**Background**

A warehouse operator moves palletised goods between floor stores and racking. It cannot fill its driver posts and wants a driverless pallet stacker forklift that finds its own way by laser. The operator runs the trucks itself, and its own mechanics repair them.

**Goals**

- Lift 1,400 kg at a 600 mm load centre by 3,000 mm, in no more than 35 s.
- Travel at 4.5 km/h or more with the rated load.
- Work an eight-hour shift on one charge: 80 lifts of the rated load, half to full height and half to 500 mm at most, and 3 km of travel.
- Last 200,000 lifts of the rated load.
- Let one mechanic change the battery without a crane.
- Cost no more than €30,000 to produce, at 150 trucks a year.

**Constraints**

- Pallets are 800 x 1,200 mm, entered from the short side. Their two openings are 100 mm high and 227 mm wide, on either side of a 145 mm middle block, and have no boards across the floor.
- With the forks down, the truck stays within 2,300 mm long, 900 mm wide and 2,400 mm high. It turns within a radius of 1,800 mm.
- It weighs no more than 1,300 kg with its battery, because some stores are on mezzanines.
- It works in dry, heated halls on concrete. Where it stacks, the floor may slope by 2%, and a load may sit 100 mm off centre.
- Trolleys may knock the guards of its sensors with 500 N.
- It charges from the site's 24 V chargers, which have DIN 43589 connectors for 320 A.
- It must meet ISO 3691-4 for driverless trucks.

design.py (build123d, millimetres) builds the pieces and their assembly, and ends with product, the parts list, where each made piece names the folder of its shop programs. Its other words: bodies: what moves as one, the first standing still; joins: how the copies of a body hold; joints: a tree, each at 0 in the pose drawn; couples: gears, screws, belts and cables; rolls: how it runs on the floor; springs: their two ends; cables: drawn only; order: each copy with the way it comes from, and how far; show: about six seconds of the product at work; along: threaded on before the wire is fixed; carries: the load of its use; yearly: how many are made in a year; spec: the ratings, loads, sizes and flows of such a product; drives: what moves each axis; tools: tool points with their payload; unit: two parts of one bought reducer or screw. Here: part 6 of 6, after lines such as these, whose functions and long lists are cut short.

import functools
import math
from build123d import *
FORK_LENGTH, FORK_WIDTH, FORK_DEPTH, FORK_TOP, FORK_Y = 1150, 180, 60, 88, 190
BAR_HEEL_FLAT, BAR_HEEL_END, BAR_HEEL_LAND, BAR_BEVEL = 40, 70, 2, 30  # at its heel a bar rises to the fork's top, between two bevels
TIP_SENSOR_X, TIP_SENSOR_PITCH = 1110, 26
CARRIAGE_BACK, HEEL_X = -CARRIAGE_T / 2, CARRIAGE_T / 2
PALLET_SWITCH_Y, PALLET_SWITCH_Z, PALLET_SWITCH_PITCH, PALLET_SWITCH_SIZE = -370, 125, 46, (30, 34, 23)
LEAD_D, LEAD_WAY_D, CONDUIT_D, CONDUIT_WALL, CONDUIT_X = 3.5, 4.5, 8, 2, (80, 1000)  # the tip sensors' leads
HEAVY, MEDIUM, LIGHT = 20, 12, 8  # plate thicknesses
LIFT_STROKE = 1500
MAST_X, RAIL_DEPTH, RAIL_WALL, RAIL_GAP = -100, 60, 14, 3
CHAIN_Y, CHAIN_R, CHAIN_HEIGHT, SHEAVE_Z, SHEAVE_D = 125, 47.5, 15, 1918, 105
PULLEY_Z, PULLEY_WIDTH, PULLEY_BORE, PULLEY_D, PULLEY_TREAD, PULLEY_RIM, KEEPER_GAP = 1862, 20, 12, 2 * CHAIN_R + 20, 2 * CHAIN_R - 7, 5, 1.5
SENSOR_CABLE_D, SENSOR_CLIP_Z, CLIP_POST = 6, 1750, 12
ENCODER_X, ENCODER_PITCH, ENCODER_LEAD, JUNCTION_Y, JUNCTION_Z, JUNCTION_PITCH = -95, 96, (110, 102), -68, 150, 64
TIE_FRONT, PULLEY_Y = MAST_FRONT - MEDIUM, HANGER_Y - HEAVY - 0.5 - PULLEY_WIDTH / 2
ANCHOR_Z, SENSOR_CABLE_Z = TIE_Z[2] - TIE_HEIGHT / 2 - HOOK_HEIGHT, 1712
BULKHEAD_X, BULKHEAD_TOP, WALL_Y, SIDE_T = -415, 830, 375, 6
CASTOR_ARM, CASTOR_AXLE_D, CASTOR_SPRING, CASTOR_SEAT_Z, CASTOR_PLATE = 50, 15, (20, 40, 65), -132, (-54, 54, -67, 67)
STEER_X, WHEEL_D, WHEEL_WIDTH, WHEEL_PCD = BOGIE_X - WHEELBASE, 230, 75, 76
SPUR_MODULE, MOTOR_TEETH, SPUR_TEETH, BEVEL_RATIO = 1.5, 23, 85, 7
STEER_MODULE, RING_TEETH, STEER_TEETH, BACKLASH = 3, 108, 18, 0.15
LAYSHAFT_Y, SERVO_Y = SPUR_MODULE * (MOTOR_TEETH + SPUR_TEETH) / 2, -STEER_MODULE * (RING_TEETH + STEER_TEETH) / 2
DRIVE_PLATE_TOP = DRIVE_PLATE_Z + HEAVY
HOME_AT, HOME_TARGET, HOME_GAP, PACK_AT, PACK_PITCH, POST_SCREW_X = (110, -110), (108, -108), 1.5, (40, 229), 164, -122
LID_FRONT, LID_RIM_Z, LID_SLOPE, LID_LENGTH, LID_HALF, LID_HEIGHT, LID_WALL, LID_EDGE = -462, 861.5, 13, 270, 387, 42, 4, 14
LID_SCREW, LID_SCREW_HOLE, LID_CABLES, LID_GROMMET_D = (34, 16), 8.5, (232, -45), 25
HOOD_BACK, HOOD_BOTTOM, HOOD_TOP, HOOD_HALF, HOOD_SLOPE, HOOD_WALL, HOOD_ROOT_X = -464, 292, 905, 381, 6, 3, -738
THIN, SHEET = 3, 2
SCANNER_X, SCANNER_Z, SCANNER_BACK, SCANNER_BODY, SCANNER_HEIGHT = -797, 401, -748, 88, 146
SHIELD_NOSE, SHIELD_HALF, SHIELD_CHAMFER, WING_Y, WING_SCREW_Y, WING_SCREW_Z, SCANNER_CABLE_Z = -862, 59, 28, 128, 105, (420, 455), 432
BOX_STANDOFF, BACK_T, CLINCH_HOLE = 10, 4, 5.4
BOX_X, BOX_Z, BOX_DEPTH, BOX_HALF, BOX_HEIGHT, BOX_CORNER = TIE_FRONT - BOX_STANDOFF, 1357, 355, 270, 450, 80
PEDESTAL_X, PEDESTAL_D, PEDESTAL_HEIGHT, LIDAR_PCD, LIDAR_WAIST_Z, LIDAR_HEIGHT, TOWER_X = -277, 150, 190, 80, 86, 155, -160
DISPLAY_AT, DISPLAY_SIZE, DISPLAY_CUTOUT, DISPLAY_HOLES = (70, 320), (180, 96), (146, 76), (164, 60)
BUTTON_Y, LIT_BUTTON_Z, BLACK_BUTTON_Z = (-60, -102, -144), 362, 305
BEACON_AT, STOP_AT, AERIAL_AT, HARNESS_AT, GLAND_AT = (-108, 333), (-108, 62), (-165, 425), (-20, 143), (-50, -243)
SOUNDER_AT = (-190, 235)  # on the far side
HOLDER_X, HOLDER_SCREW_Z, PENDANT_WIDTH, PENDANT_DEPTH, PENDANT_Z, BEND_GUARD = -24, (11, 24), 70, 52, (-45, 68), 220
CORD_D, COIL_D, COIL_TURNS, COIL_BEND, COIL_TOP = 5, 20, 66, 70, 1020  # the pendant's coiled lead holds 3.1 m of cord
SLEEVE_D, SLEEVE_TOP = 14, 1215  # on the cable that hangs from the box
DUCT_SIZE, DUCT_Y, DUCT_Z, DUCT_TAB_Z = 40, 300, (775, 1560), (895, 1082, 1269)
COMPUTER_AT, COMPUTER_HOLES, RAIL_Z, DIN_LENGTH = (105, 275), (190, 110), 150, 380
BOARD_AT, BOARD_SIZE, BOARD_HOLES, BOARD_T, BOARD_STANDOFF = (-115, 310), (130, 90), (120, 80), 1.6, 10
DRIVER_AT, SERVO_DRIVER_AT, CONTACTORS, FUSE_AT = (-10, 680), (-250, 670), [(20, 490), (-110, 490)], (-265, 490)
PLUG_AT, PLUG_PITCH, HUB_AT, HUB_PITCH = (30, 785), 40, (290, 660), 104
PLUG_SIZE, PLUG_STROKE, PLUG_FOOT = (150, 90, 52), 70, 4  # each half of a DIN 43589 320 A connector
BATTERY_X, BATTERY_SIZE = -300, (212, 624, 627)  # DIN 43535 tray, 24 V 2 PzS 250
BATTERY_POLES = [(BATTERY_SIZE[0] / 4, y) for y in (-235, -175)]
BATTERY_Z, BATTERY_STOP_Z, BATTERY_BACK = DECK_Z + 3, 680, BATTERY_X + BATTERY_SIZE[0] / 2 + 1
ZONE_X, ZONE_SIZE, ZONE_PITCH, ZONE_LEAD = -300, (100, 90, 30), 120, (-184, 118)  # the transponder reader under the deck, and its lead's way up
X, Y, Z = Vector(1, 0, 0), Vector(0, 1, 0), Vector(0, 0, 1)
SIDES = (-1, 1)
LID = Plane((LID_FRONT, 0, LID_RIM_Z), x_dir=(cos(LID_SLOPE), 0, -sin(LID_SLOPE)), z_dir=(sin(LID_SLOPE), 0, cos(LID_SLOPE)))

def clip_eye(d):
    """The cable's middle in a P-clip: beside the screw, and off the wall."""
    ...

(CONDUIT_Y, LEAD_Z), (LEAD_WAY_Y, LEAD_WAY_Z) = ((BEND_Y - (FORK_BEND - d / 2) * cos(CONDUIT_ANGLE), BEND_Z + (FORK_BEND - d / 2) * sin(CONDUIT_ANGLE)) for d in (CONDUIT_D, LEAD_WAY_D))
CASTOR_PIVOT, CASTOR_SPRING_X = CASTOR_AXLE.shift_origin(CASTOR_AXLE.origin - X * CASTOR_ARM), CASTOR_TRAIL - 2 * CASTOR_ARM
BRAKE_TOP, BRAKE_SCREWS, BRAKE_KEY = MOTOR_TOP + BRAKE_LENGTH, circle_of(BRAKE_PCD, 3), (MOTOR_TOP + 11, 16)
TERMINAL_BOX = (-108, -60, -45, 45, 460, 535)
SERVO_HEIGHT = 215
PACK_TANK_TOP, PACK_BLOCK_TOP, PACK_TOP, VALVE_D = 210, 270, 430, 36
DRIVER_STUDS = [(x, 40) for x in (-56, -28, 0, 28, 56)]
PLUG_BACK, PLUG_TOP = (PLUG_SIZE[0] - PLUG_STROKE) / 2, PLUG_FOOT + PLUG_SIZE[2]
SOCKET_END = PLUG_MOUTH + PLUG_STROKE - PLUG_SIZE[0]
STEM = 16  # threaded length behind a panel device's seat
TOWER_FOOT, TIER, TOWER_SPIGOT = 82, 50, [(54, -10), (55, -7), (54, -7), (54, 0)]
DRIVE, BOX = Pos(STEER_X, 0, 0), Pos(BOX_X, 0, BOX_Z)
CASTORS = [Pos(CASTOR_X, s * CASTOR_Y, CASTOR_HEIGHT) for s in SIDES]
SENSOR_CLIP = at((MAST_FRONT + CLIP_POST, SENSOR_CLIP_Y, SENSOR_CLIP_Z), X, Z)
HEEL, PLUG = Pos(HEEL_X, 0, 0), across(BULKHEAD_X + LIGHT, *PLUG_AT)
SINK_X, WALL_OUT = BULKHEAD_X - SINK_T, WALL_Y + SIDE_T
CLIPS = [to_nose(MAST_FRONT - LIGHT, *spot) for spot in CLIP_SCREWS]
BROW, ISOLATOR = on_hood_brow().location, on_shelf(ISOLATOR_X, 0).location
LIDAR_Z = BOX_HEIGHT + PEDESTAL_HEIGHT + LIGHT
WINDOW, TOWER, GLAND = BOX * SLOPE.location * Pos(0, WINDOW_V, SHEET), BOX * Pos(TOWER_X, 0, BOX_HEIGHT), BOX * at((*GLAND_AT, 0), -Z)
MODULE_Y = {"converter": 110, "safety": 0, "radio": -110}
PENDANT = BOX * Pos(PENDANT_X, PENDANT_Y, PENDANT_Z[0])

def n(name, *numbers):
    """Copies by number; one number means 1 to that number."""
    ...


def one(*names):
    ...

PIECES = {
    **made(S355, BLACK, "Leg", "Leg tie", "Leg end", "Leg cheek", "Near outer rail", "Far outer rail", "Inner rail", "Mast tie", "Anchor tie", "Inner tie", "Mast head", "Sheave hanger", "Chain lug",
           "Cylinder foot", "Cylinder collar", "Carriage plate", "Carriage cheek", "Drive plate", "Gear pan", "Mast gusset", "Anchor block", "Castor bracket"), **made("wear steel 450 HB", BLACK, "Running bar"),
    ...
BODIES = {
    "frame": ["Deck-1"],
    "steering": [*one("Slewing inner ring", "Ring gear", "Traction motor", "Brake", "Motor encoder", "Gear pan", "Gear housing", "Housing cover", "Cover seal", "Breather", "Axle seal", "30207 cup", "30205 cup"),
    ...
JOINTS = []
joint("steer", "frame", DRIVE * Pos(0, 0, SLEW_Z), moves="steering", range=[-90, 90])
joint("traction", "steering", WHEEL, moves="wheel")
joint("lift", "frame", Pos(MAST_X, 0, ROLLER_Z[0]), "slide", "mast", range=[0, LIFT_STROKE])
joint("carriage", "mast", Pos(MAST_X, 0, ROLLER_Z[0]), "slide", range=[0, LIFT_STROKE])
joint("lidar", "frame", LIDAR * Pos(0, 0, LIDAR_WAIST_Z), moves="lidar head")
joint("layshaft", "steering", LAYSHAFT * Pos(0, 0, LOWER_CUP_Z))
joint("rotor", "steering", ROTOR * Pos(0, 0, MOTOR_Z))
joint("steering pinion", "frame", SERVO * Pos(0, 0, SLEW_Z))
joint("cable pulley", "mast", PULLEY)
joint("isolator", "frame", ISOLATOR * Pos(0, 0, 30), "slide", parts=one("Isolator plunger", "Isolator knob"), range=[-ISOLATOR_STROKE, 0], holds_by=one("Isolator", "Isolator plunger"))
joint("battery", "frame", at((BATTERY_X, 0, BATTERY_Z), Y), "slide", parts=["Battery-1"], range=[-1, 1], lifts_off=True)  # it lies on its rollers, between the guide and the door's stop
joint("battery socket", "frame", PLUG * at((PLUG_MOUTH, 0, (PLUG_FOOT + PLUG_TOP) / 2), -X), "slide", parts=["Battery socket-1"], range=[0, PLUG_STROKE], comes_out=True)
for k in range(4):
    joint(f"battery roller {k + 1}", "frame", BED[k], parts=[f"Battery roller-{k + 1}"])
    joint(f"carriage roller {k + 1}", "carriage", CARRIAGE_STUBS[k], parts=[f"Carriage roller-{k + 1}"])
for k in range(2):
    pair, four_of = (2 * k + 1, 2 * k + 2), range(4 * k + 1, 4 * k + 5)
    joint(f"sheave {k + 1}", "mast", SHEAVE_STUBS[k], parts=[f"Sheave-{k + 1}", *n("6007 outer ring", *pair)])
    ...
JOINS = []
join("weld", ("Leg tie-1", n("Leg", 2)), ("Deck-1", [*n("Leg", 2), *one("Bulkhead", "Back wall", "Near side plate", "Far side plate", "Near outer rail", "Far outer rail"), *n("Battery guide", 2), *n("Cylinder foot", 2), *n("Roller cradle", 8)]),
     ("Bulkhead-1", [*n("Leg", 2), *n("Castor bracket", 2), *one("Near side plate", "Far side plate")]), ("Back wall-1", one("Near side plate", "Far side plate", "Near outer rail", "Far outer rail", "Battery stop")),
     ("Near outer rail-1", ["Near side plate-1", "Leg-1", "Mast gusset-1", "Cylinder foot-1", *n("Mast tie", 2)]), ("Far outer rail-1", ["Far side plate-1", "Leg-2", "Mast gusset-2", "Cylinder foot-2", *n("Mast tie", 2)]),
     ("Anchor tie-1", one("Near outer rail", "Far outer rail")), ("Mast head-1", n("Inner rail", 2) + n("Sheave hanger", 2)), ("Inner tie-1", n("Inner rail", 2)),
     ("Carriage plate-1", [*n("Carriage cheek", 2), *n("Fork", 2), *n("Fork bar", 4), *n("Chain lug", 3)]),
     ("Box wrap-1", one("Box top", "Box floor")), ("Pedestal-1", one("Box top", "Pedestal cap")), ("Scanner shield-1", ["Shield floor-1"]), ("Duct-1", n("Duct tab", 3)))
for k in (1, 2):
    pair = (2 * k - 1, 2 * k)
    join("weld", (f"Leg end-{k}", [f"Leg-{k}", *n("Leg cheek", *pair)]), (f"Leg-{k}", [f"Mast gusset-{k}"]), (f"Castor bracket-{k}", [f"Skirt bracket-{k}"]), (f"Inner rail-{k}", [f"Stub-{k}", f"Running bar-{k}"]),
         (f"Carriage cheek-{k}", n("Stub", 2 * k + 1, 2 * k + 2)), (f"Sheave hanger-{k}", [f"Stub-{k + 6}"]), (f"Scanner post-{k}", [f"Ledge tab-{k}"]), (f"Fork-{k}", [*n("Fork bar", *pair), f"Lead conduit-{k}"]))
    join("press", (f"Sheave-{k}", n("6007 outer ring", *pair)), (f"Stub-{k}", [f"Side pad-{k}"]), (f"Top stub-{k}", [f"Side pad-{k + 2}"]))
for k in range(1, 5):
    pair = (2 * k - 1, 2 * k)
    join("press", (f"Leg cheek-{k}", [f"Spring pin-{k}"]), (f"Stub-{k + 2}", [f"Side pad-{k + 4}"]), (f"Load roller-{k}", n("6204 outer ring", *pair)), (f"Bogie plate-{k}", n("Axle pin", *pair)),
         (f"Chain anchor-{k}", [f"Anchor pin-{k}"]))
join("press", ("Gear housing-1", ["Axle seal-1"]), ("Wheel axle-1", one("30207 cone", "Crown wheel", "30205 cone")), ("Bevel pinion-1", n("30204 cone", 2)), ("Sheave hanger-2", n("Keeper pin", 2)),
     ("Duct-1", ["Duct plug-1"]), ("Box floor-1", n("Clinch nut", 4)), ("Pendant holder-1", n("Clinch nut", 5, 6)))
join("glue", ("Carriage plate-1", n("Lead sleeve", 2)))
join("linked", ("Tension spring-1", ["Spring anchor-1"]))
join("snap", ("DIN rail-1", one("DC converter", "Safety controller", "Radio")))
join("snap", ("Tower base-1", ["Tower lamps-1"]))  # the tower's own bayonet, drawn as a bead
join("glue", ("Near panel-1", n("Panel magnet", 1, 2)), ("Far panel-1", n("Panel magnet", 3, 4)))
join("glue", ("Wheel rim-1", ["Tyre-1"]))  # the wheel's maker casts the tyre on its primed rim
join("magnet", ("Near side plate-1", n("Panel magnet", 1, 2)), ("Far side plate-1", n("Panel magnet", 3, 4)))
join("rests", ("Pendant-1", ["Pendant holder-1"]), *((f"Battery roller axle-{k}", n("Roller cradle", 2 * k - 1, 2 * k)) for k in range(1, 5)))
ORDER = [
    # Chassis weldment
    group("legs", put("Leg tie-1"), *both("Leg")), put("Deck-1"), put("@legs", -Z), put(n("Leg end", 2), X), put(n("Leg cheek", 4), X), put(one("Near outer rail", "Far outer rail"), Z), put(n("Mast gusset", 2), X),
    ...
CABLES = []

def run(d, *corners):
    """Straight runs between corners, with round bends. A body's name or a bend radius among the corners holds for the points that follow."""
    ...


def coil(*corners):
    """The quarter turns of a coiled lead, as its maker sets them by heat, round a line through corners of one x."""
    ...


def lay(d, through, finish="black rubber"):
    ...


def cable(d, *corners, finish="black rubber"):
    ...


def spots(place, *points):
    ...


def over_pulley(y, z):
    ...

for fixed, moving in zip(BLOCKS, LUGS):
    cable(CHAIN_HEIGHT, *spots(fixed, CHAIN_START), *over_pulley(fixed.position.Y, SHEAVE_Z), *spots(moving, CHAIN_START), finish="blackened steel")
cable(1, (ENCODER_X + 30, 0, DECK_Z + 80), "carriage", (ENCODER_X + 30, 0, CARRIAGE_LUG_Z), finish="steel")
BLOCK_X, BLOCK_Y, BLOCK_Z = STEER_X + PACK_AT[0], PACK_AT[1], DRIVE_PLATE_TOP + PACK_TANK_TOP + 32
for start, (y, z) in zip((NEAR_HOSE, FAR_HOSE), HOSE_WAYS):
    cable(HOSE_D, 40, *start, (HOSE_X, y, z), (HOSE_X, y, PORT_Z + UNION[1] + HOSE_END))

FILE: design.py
# Traction rail
PLUS, STUD_X, LUG_X, STUD_Z = "red rubber", SINK_X - 62, SINK_X - 57, DRIVER_AT[1] + DRIVER_STUDS[0][1]
MINUS_Y, PLUS_Y, *PHASE_Y = (DRIVER_AT[0] - x for x, _ in DRIVER_STUDS)
MAIN_D, MAIN_BEND, POLE_Z, PIN_X = 13, 40, BATTERY_Z + BATTERY_SIZE[2] - 10, BULKHEAD_X + LIGHT + (PLUG_FOOT + PLUG_TOP) / 2
MINUS_Z, PLUS_Z = (PLUG_AT[1] + s * 20 for s in SIDES)
main = functools.partial(cable, MAIN_D, MAIN_BEND)
LOOP_X, LOOP_Y = PIN_X + 2 * MAIN_BEND, -310  # the battery's leads bend over at once and loop toward the nose, where the doorway is highest
for (x, y), z, colour in zip(BATTERY_POLES, (MINUS_Z, PLUS_Z), ("black rubber", PLUS)):
    main("battery", (BATTERY_X + x, y, POLE_Z), (BATTERY_X + x, y, POLE_Z + MAIN_BEND + 2), (LOOP_X, LOOP_Y, z - 18), (PIN_X, LOOP_Y, z), "battery socket", (PIN_X, PLUG_AT[0] + SOCKET_END, z), finish=colour)
main((PIN_X, PLUG_AT[0] + PLUG_BACK, PLUS_Z), (PIN_X, 85, PLUS_Z), (PIN_X, 186, 776), (-458, 186, 776), (-458, 20, 778), *spots(ISOLATOR, (0, 20, -70), (0, 20, -20)), finish=PLUS)
main((PIN_X, PLUG_AT[0] + PLUG_BACK, MINUS_Z), (PIN_X, 197, 756), (LUG_X, 197, 756), (LUG_X, MINUS_Y, 776), (LUG_X, MINUS_Y, STUD_Z + 8))
main(*spots(ISOLATOR, (0, -20, -20), (0, -20, -70)), (-460, -165, 778), (-460, -165, 556), (-460, FUSE_AT[0] - 35, 556), (-460, FUSE_AT[0] - 35, FUSE_AT[1] + 21), finish=PLUS)
for y0, y1 in ((FUSE_AT[0] + 53, CONTACTORS[1][0] - 30), (CONTACTORS[1][0] + 30, CONTACTORS[0][0] - 30)):
    main((-445, y0, FUSE_AT[1]), (-445, y1, FUSE_AT[1]), finish=PLUS)
main((LUG_X + 3, PLUS_Y, CONTACTORS[0][1] + 30), (LUG_X, PLUS_Y, 580), (LUG_X, PLUS_Y, STUD_Z - 8), finish=PLUS)
main((STUD_X, PLUS_Y, STUD_Z), (-560, PLUS_Y, STUD_Z), (-560, BLOCK_Y - 100, 745), finish=PLUS)
main((STUD_X, MINUS_Y, STUD_Z), (-530, MINUS_Y, STUD_Z), (-530, BLOCK_Y - 100, 730))
cable(6, (LUG_X, PLUS_Y, STUD_Z + 8), (LUG_X, PLUS_Y, 756), (LUG_X, -195, 756), (-458, -235, 756), (-458, -235, SERVO_DRIVER_AT[1] + 56), finish=PLUS)
cable(6, (LUG_X, MINUS_Y + 8, STUD_Z), (LUG_X, 100, STUD_Z), (-443, 100, 760), (-443, -260, 760), (-443, -260, SERVO_DRIVER_AT[1] + 56))

# Motors, with a free loop above the steering axis
for y in PHASE_Y:
    cable(9, (STUD_X, y, STUD_Z), 60, (-520, y, STUD_Z), "steering", (STEER_X - 88, y - PHASE_Y[1], STUD_Z), (STEER_X - 88, y - PHASE_Y[1], TERMINAL_BOX[5]), finish="orange rubber")
# The leads that turn with the steering are torsion cables; the encoder's lead to the driver hangs in a bight under the phases
BIGHT_BEND, BIGHT_X, BIGHT_Y, BIGHT_Z = 40, SINK_X - 90, (-76, 4), (612, 700)
cable(6, BIGHT_BEND, (SINK_X - 50, BIGHT_Y[0], BIGHT_Z[1]), *((BIGHT_X, BIGHT_Y[j], BIGHT_Z[k]) for j, k in ((0, 1), (0, 0), (1, 0), (1, 1))),
      (STEER_X - 10, -10, BIGHT_Z[1]), "steering", (STEER_X - 10, -10, BRAKE_TOP + 32))
for d, dy, z in ((9, -12, 690), (6, 12, 650)):
    cable(d, (STEER_X, SERVO_Y + dy, DRIVE_PLATE_TOP + SERVO_HEIGHT), (STEER_X, SERVO_Y + dy, z), (-510, SERVO_DRIVER_AT[0] + dy, z), (SINK_X - 45, SERVO_DRIVER_AT[0] + dy, z))

# Control wiring in the body
HUB_LOW, HUB_HIGH, HUB_SIDE = HUB_AT[1] - 40, HUB_AT[1] + 40, HUB_AT[0] - 40
cable(5, (-452, FUSE_AT[0], FUSE_AT[1] - 21), (-452, FUSE_AT[0], 440), (-452, 80, 440), (-452, 130, 480), (-452, 300, 480), (-452, 300, HUB_LOW), finish=PLUS)
cable(5, (LUG_X, MINUS_Y, STUD_Z - 8), (LUG_X, MINUS_Y, 670), (LUG_X, 105, 670), (-445, 140, 670), (-445, HUB_SIDE, 670))
cable(6, (-452, 258, HUB_LOW), (-452, 258, 560), (-452, 130, 560), (-445, 50, 580), (-445, 50, 615))
cable(6, (-442, -84, 650), (-442, -205, 650))
cable(5, (-452, CONTACTORS[0][0] + 30, 508), (-452, 268, 508), (-452, 268, HUB_LOW))
cable(5, (-448, CONTACTORS[1][0], CONTACTORS[1][1] + 30), (-448, CONTACTORS[1][0], 542), (-448, 220, 542), (-438, 267, 542), (-438, 267, HUB_LOW))
cable(5, (-438, 256, HUB_LOW), (-438, 256, 592), (-438, 32, 592), (-438, 32, 615))
cable(5, (-430, 288, HUB_LOW), (-430, 288, 575), (-430, -215, 575), (-430, -215, SERVO_DRIVER_AT[1] - 56))
cable(6, (-432, HUB_SIDE, 682), (-432, 135, 682), (-540, 35, 682), "steering", 50, (STEER_X - 48, 15, 682), (STEER_X - 48, 15, BRAKE_TOP))
cable(6, (-432, HUB_SIDE, 660), (-432, 135, 660), (-520, 54, 660), "steering", (STEER_X, 8, 660), (STEER_X, 8, BRAKE_TOP + 32))
for x, y, z in ((BLOCK_X + 25, BLOCK_Y - 75, 635), (BLOCK_X - 25, BLOCK_Y - 90, 650)):  # onto the valves from above, outside the sweep of the motor's phases
    cable(5, (-445, HUB_SIDE, z), (-445, y, z), (x, y, BLOCK_Z + 40), (x, y, BLOCK_Z + VALVE_D / 2))
cable(5, (-445, HUB_SIDE, 690), (-445, 152, 690), (-490, 152, 735), (BLOCK_X + 28, 152, 735))
cable(5, *spots(BROW, (0, 0, -HOOD_WALL - 45), (0, 0, -100)), (-640, 110, 815), (-448, 322, 815), (-448, 322, HUB_HIGH))
cable(8, (SCANNER_BACK, 0, SCANNER_CABLE_Z), (-690, 0, SCANNER_CABLE_Z), (-690, 85, 415), (-600, 112, 415), (-462, 112, 415), (-462, 315, 415), (-450, 315, 500), (-450, 315, HUB_LOW))
cable(4, *spots(DRIVE * Pos(*HOME_AT, DRIVE_PLATE_TOP), (0, 0, 14), (0, 0, 60)), (-475, 90, 432), (-455, 140, 428), (-452, 278, 432), (-440, 278, 500), (-440, 278, HUB_LOW))
cable(4, (ENCODER_X - 20, 36, ENCODER_LEAD[1]), (ENCODER_X - 20, *ENCODER_LEAD), (-183, *ENCODER_LEAD), (-183, ENCODER_LEAD[0], 735), (-330, 278, 750), (-433, 278, 750), (-433, 278, HUB_HIGH))
cable(5, (ZONE_X + ZONE_SIZE[0] / 2, 30, 62), (ZONE_LEAD[0], 30, 62), (*ZONE_LEAD, 62), (ZONE_LEAD[0], 124, 735), (-325, 288, 750), (-433, 288, 750), (-433, 288, HUB_HIGH))

# From the body up to the box: the duct harness, and the two cables that hang outside
INLET_X, INLET_Z = BOX_X + HARNESS_AT[0], BOX_Z + HARNESS_AT[1]
cable(9, (-448, 298, HUB_HIGH), (-448, 298, 755), (-330, 298, 755), (-270, DUCT_Y + 11, 735), (INLET_X, DUCT_Y + 11, 735), (INLET_X, DUCT_Y + 11, INLET_Z), (INLET_X, MODULE_Y["converter"] + 26, INLET_Z))
LID_HOLE = LID.location * Pos(*LID_CABLES, LID_HEIGHT)
HANGING = [3 * SLEEVE_D, *spots(LID_HOLE, (0, 4.5, 45)), 250, (-225, -130, 950), (-235, -215, 1050), (BOX_X + GLAND_AT[0], GLAND_AT[1], 1170)]
cable(10, (-450, 281, HUB_HIGH), (-450, 281, 775), (-300, 281, 775), (-245, 200, 775), *spots(CLIPS[0], (-50, *clip_eye(10)), (35, *clip_eye(10))), *spots(LID_HOLE, (0, 4.5, -80)), *HANGING, 33,
      *spots(BOX, (*GLAND_AT, 55), (GLAND_AT[0], -35, 55), (GLAND_AT[0], -35, RAIL_Z - 48)))
cable(SLEEVE_D, *spots(LID_HOLE, (0, 4.5, 2)), *HANGING, (BOX_X + GLAND_AT[0], GLAND_AT[1], SLEEVE_TOP))  # its sleeve stands on the grommet, drawn as a cable
# The pendant's coil lies along the lid and rises to the bend guard
COIL_X, COIL_Y, COIL_Z = PENDANT.position.X, (-96, -342, -330), 858
COIL = coil((COIL_X, COIL_Y[0], COIL_Z), (COIL_X, COIL_Y[1], COIL_Z), (COIL_X, COIL_Y[2], COIL_TOP))
(_, COIL_START, COIL_IN), (_, COIL_END, COIL_OUT) = COIL[0], COIL[-1]
lay(CORD_D, [*run(CORD_D, (-448, 310, HUB_HIGH), (-448, 305, 772), (-290, 298, 790), (-290, 200, 790), (-270, 120, 735), *spots(CLIPS[1], (-35, *clip_eye(CORD_D)), (45, *clip_eye(CORD_D))),
                  *spots(LID_HOLE, (0, -5.5, -110), (0, -5.5, 19)), COIL_START - COIL_IN * 26, COIL_START),
             *COIL[1:-1], *run(CORD_D, COIL_END, COIL_END + COIL_OUT * 22, *spots(PENDANT, (0, 0, -BEND_GUARD - 10), (0, 0, -BEND_GUARD)))])

# Over the cable pulley to the fork sensors: clamped on the anchor tie, kept taut by the spring, and slack from there to the junction
LEAD_X, SWITCH_LEAD_X, JUNCTION_LOW = CARRIAGE_BACK - 14, CARRIAGE_BACK - 3, JUNCTION_Z - 24
cable(SENSOR_CABLE_D, *spots(BOX, (-80, 30, RAIL_Z + 48), (-80, 30, 240), (-80, PULLEY_Y, 290), (-80, PULLEY_Y, SENSOR_CABLE_Z - BOX_Z)),
      *spots(SENSOR_CLIP, *((z, *clip_eye(SENSOR_CABLE_D)) for z in (SENSOR_CABLE_Z - SENSOR_CLIP_Z, 10))), *over_pulley(PULLEY_Y, PULLEY_Z), 20,
      *((MAST_X + CHAIN_R, y, z) for y, z in ((PULLEY_Y, 235), (20, 235), (20, 300), (JUNCTION_Y, 300), (JUNCTION_Y, JUNCTION_Z + 24))))
for s in SIDES:
    cable(LEAD_D, "carriage", *((LEAD_X, y, z) for y, z in ((JUNCTION_Y + s * 13, JUNCTION_LOW), (JUNCTION_Y + s * 13, 106), (s * LEAD_WAY_Y, 106), (s * LEAD_WAY_Y, LEAD_WAY_Z))),
          *spots(HEEL, (BAR_HEEL_END - 10, s * LEAD_WAY_Y, LEAD_WAY_Z), (CONDUIT_X[0] - 5, s * CONDUIT_Y, LEAD_Z), (CONDUIT_X[1] + 10, s * CONDUIT_Y, LEAD_Z), (TIP_SENSOR_X - 35, s * FORK_Y, 72), (TIP_SENSOR_X - 12, s * FORK_Y, 72)))
cable(LEAD_D, "carriage", *((SWITCH_LEAD_X, y, z) for y, z in ((JUNCTION_Y, JUNCTION_LOW), (JUNCTION_Y, 88), (-330, 88), (-330, PALLET_SWITCH_Z), (PALLET_SWITCH_Y + PALLET_SWITCH_SIZE[1] / 2, PALLET_SWITCH_Z))))


def in_box(d, *corners):
    cable(d, *(spots(BOX, corner)[0] if isinstance(corner, tuple) else corner for corner in corners), finish="grey rubber")


MODULE_LOW, MODULE_HIGH, COMPUTER_HIGH, BOARD_X = RAIL_Z - 48, RAIL_Z + 48, COMPUTER_AT[1] + 65, -BACK_T - BOARD_STANDOFF - BOARD_T - 5
in_box(6, (-35, 110, RAIL_Z + 45), (-35, 110, COMPUTER_AT[1] - 65))
in_box(8, (-40, 84, RAIL_Z), (-40, 45, RAIL_Z))
in_box(5, (-40, -45, RAIL_Z), (-40, -90, RAIL_Z))
in_box(6, (-30, 30, COMPUTER_AT[1] - 65), (-30, 30, MODULE_HIGH))
in_box(6, (-40, 19, 230), (-40, -100, 230), (-40, -100, MODULE_HIGH))
in_box(6, (BOARD_X, 19, 325), (BOARD_X, -52, 325))
in_box(5, (-66, 100, 180), (-125, 100, 180), (-125, -20, 290), (BOARD_X, -20, 290), (BOARD_X, -52, 290))
in_box(8, (PEDESTAL_X, 0, LIDAR_Z), (PEDESTAL_X, 0, 400), (-200, 60, 400), (-35, 60, 400), (-35, 60, COMPUTER_HIGH))
in_box(6, (35 - BOX_DEPTH, 120, DISPLAY_AT[1]), (-250, 120, DISPLAY_AT[1]), (-200, 120, 380), (-35, 120, 380), (-35, 120, COMPUTER_HIGH))
in_box(6, (TOWER_X, 0, BOX_HEIGHT + TOWER_FOOT - 10), (TOWER_X, 0, 385), (BOARD_X, -90, 385), (BOARD_X, -90, 353))
in_box(3, (AERIAL_AT[0], STEM - BOX_HALF, AERIAL_AT[1]), (AERIAL_AT[0], -215, AERIAL_AT[1]), (-75, -215, 240), (-75, -120, 240), (-75, -120, MODULE_HIGH))
in_box(4, (SOUNDER_AT[0], BOX_HALF - STEM, SOUNDER_AT[1]), (SOUNDER_AT[0], 200, SOUNDER_AT[1]), (-110, -70, 372), (BOARD_X, -70, 372), (BOARD_X, -70, 353))
in_box(5, *spots(WINDOW, (0, 0, -STEM), (0, 0, -60)), (-114, 0, 168))
for s, y in ((-1, -150), (1, -120)):
    in_box(5, (BEACON_AT[0], s * (BOX_HALF - STEM), BEACON_AT[1]), (BEACON_AT[0], s * 215, BEACON_AT[1]), (BEACON_AT[0], s * 180, 410), (-60, y, 410), (BOARD_X, y, 410), (BOARD_X, y, 353))
    in_box(6, (STOP_AT[0], s * (BOX_HALF - SHEET - 45), STOP_AT[1]), (-95, s * 20, STOP_AT[1]), (-95, s * 20, MODULE_LOW))
for k, y in enumerate(BUTTON_Y):
    in_box(4, (SHEET + 45 - BOX_DEPTH, y, LIT_BUTTON_Z), (-250, y, LIT_BUTTON_Z), (-120, -85 - 30 * k, 247), (BOARD_X, -85 - 30 * k, 247), (BOARD_X, -85 - 30 * k, 267))
    in_box(4, (SHEET + 45 - BOX_DEPTH, y, LIT_BUTTON_Z - 12), (-285, y, LIT_BUTTON_Z - 12), (-170, -18 - 10 * k, 222), (-100, -18 - 10 * k, 222), (-100, -18 - 10 * k, MODULE_HIGH))
    in_box(4, (SHEET + 45 - BOX_DEPTH, y, BLACK_BUTTON_Z), (-270, y, BLACK_BUTTON_Z), (-170, -15 - 10 * k, 185), (-114, -15 - 10 * k, 185))

product = {
    "name": "Laser-guided pallet stacker",
    "yearly": 150,
    "pieces": PIECES,
    "bodies": BODIES,
    "joins": JOINS,
    "joints": JOINTS,
    "couples": [
        {"follows": "carriage", "drive": "lift", "ratio": 1, "cable": True},  # by the two leaf chains
        {"follows": "layshaft", "drive": "traction", "ratio": BEVEL_RATIO, "between": ["Bevel pinion-1", "Crown wheel-1"], "unit": True},  # a bought matched pair, its teeth not drawn
        {"follows": "rotor", "drive": "layshaft", "ratio": -SPUR_TEETH / MOTOR_TEETH, "between": ["Motor pinion-1", "Spur gear-1"]},
        {"follows": "steering pinion", "drive": "steer", "ratio": -RING_TEETH / STEER_TEETH, "between": ["Steering pinion-1", "Ring gear-1"]},
    ],
    "drives": [
        {"joint": "traction", "by": one("Traction motor", "Traction rotor"), "rated": 115, "peak": 290, "speed": 695, "brake": True},  # 4.8 N m x 25.9 x 0.93; 5 km/h
        {"joint": "steer", "by": one("Steering servo", "Steering shaft"), "rated": 250, "peak": 500, "speed": 60},  # 1.27 N m x 50 x 6, held to the gearbox's rating
        # Both cylinders lift, two 40 mm bores at 135 and 150 bar, and the pack's holding valve is the brake; one cylinder is named
        {"joint": "lift", "by": one("Cylinder barrel", "Piston rod"), "rated": 34000, "peak": 37700, "speed": 55, "brake": True},
        {"joint": "lidar", "by": one("Lidar base", "Lidar head"), "rated": 0.03, "peak": 0.08, "speed": 3600},
    ],
    "tools": [{"on": "Fork-1", "at": [HEEL_X + 600, 0, FORK_TOP], "payload_kg": 1400}],
    "carries": [{"on": n("Fork", 2), "newtons": 13730}],
    "rolls": {"along": [1, 0, 0], "driven_by": "traction",
              "wheels": [["traction", "Tyre-1"], *([f"load roller {k}", f"Load roller-{k}"] for k in range(1, 5)), *([f"castor wheel {k}", f"Castor wheel-{k}"] for k in (1, 2))]},
    "springs": [{"copy": f"Castor spring-{k}", "from": [f"castor {k}", list(seat)], "to": [f"castor arm {k}", list(seat + Z * CASTOR_SPRING[2])]}
                for k, castor in enumerate(CASTORS, 1) for seat in spots(castor, (CASTOR_SPRING_X, 0, CASTOR_SEAT_Z))],
    "cables": CABLES,
    "order": ORDER,
    "show": [
        {"move": {"steer": 60, "lidar": 360}, "seconds": 0.8},
        {"move": {"steer": 0, "lidar": 720}, "seconds": 0.8},
        {"move": {"traction": 400, "lidar": 1440}, "seconds": 1.5},
        {"move": {"lift": LIFT_STROKE, "lidar": 2520}, "seconds": 2.5},
        {"move": {"lift": 100, "lidar": 3240}, "seconds": 1.8},
        {"move": {"traction": 0, "lidar": 3960}, "seconds": 1.5},
    ],
    "spec": {"size": [2035, 807, 2160], "grams": 1_000_000, "volts": 24},
}
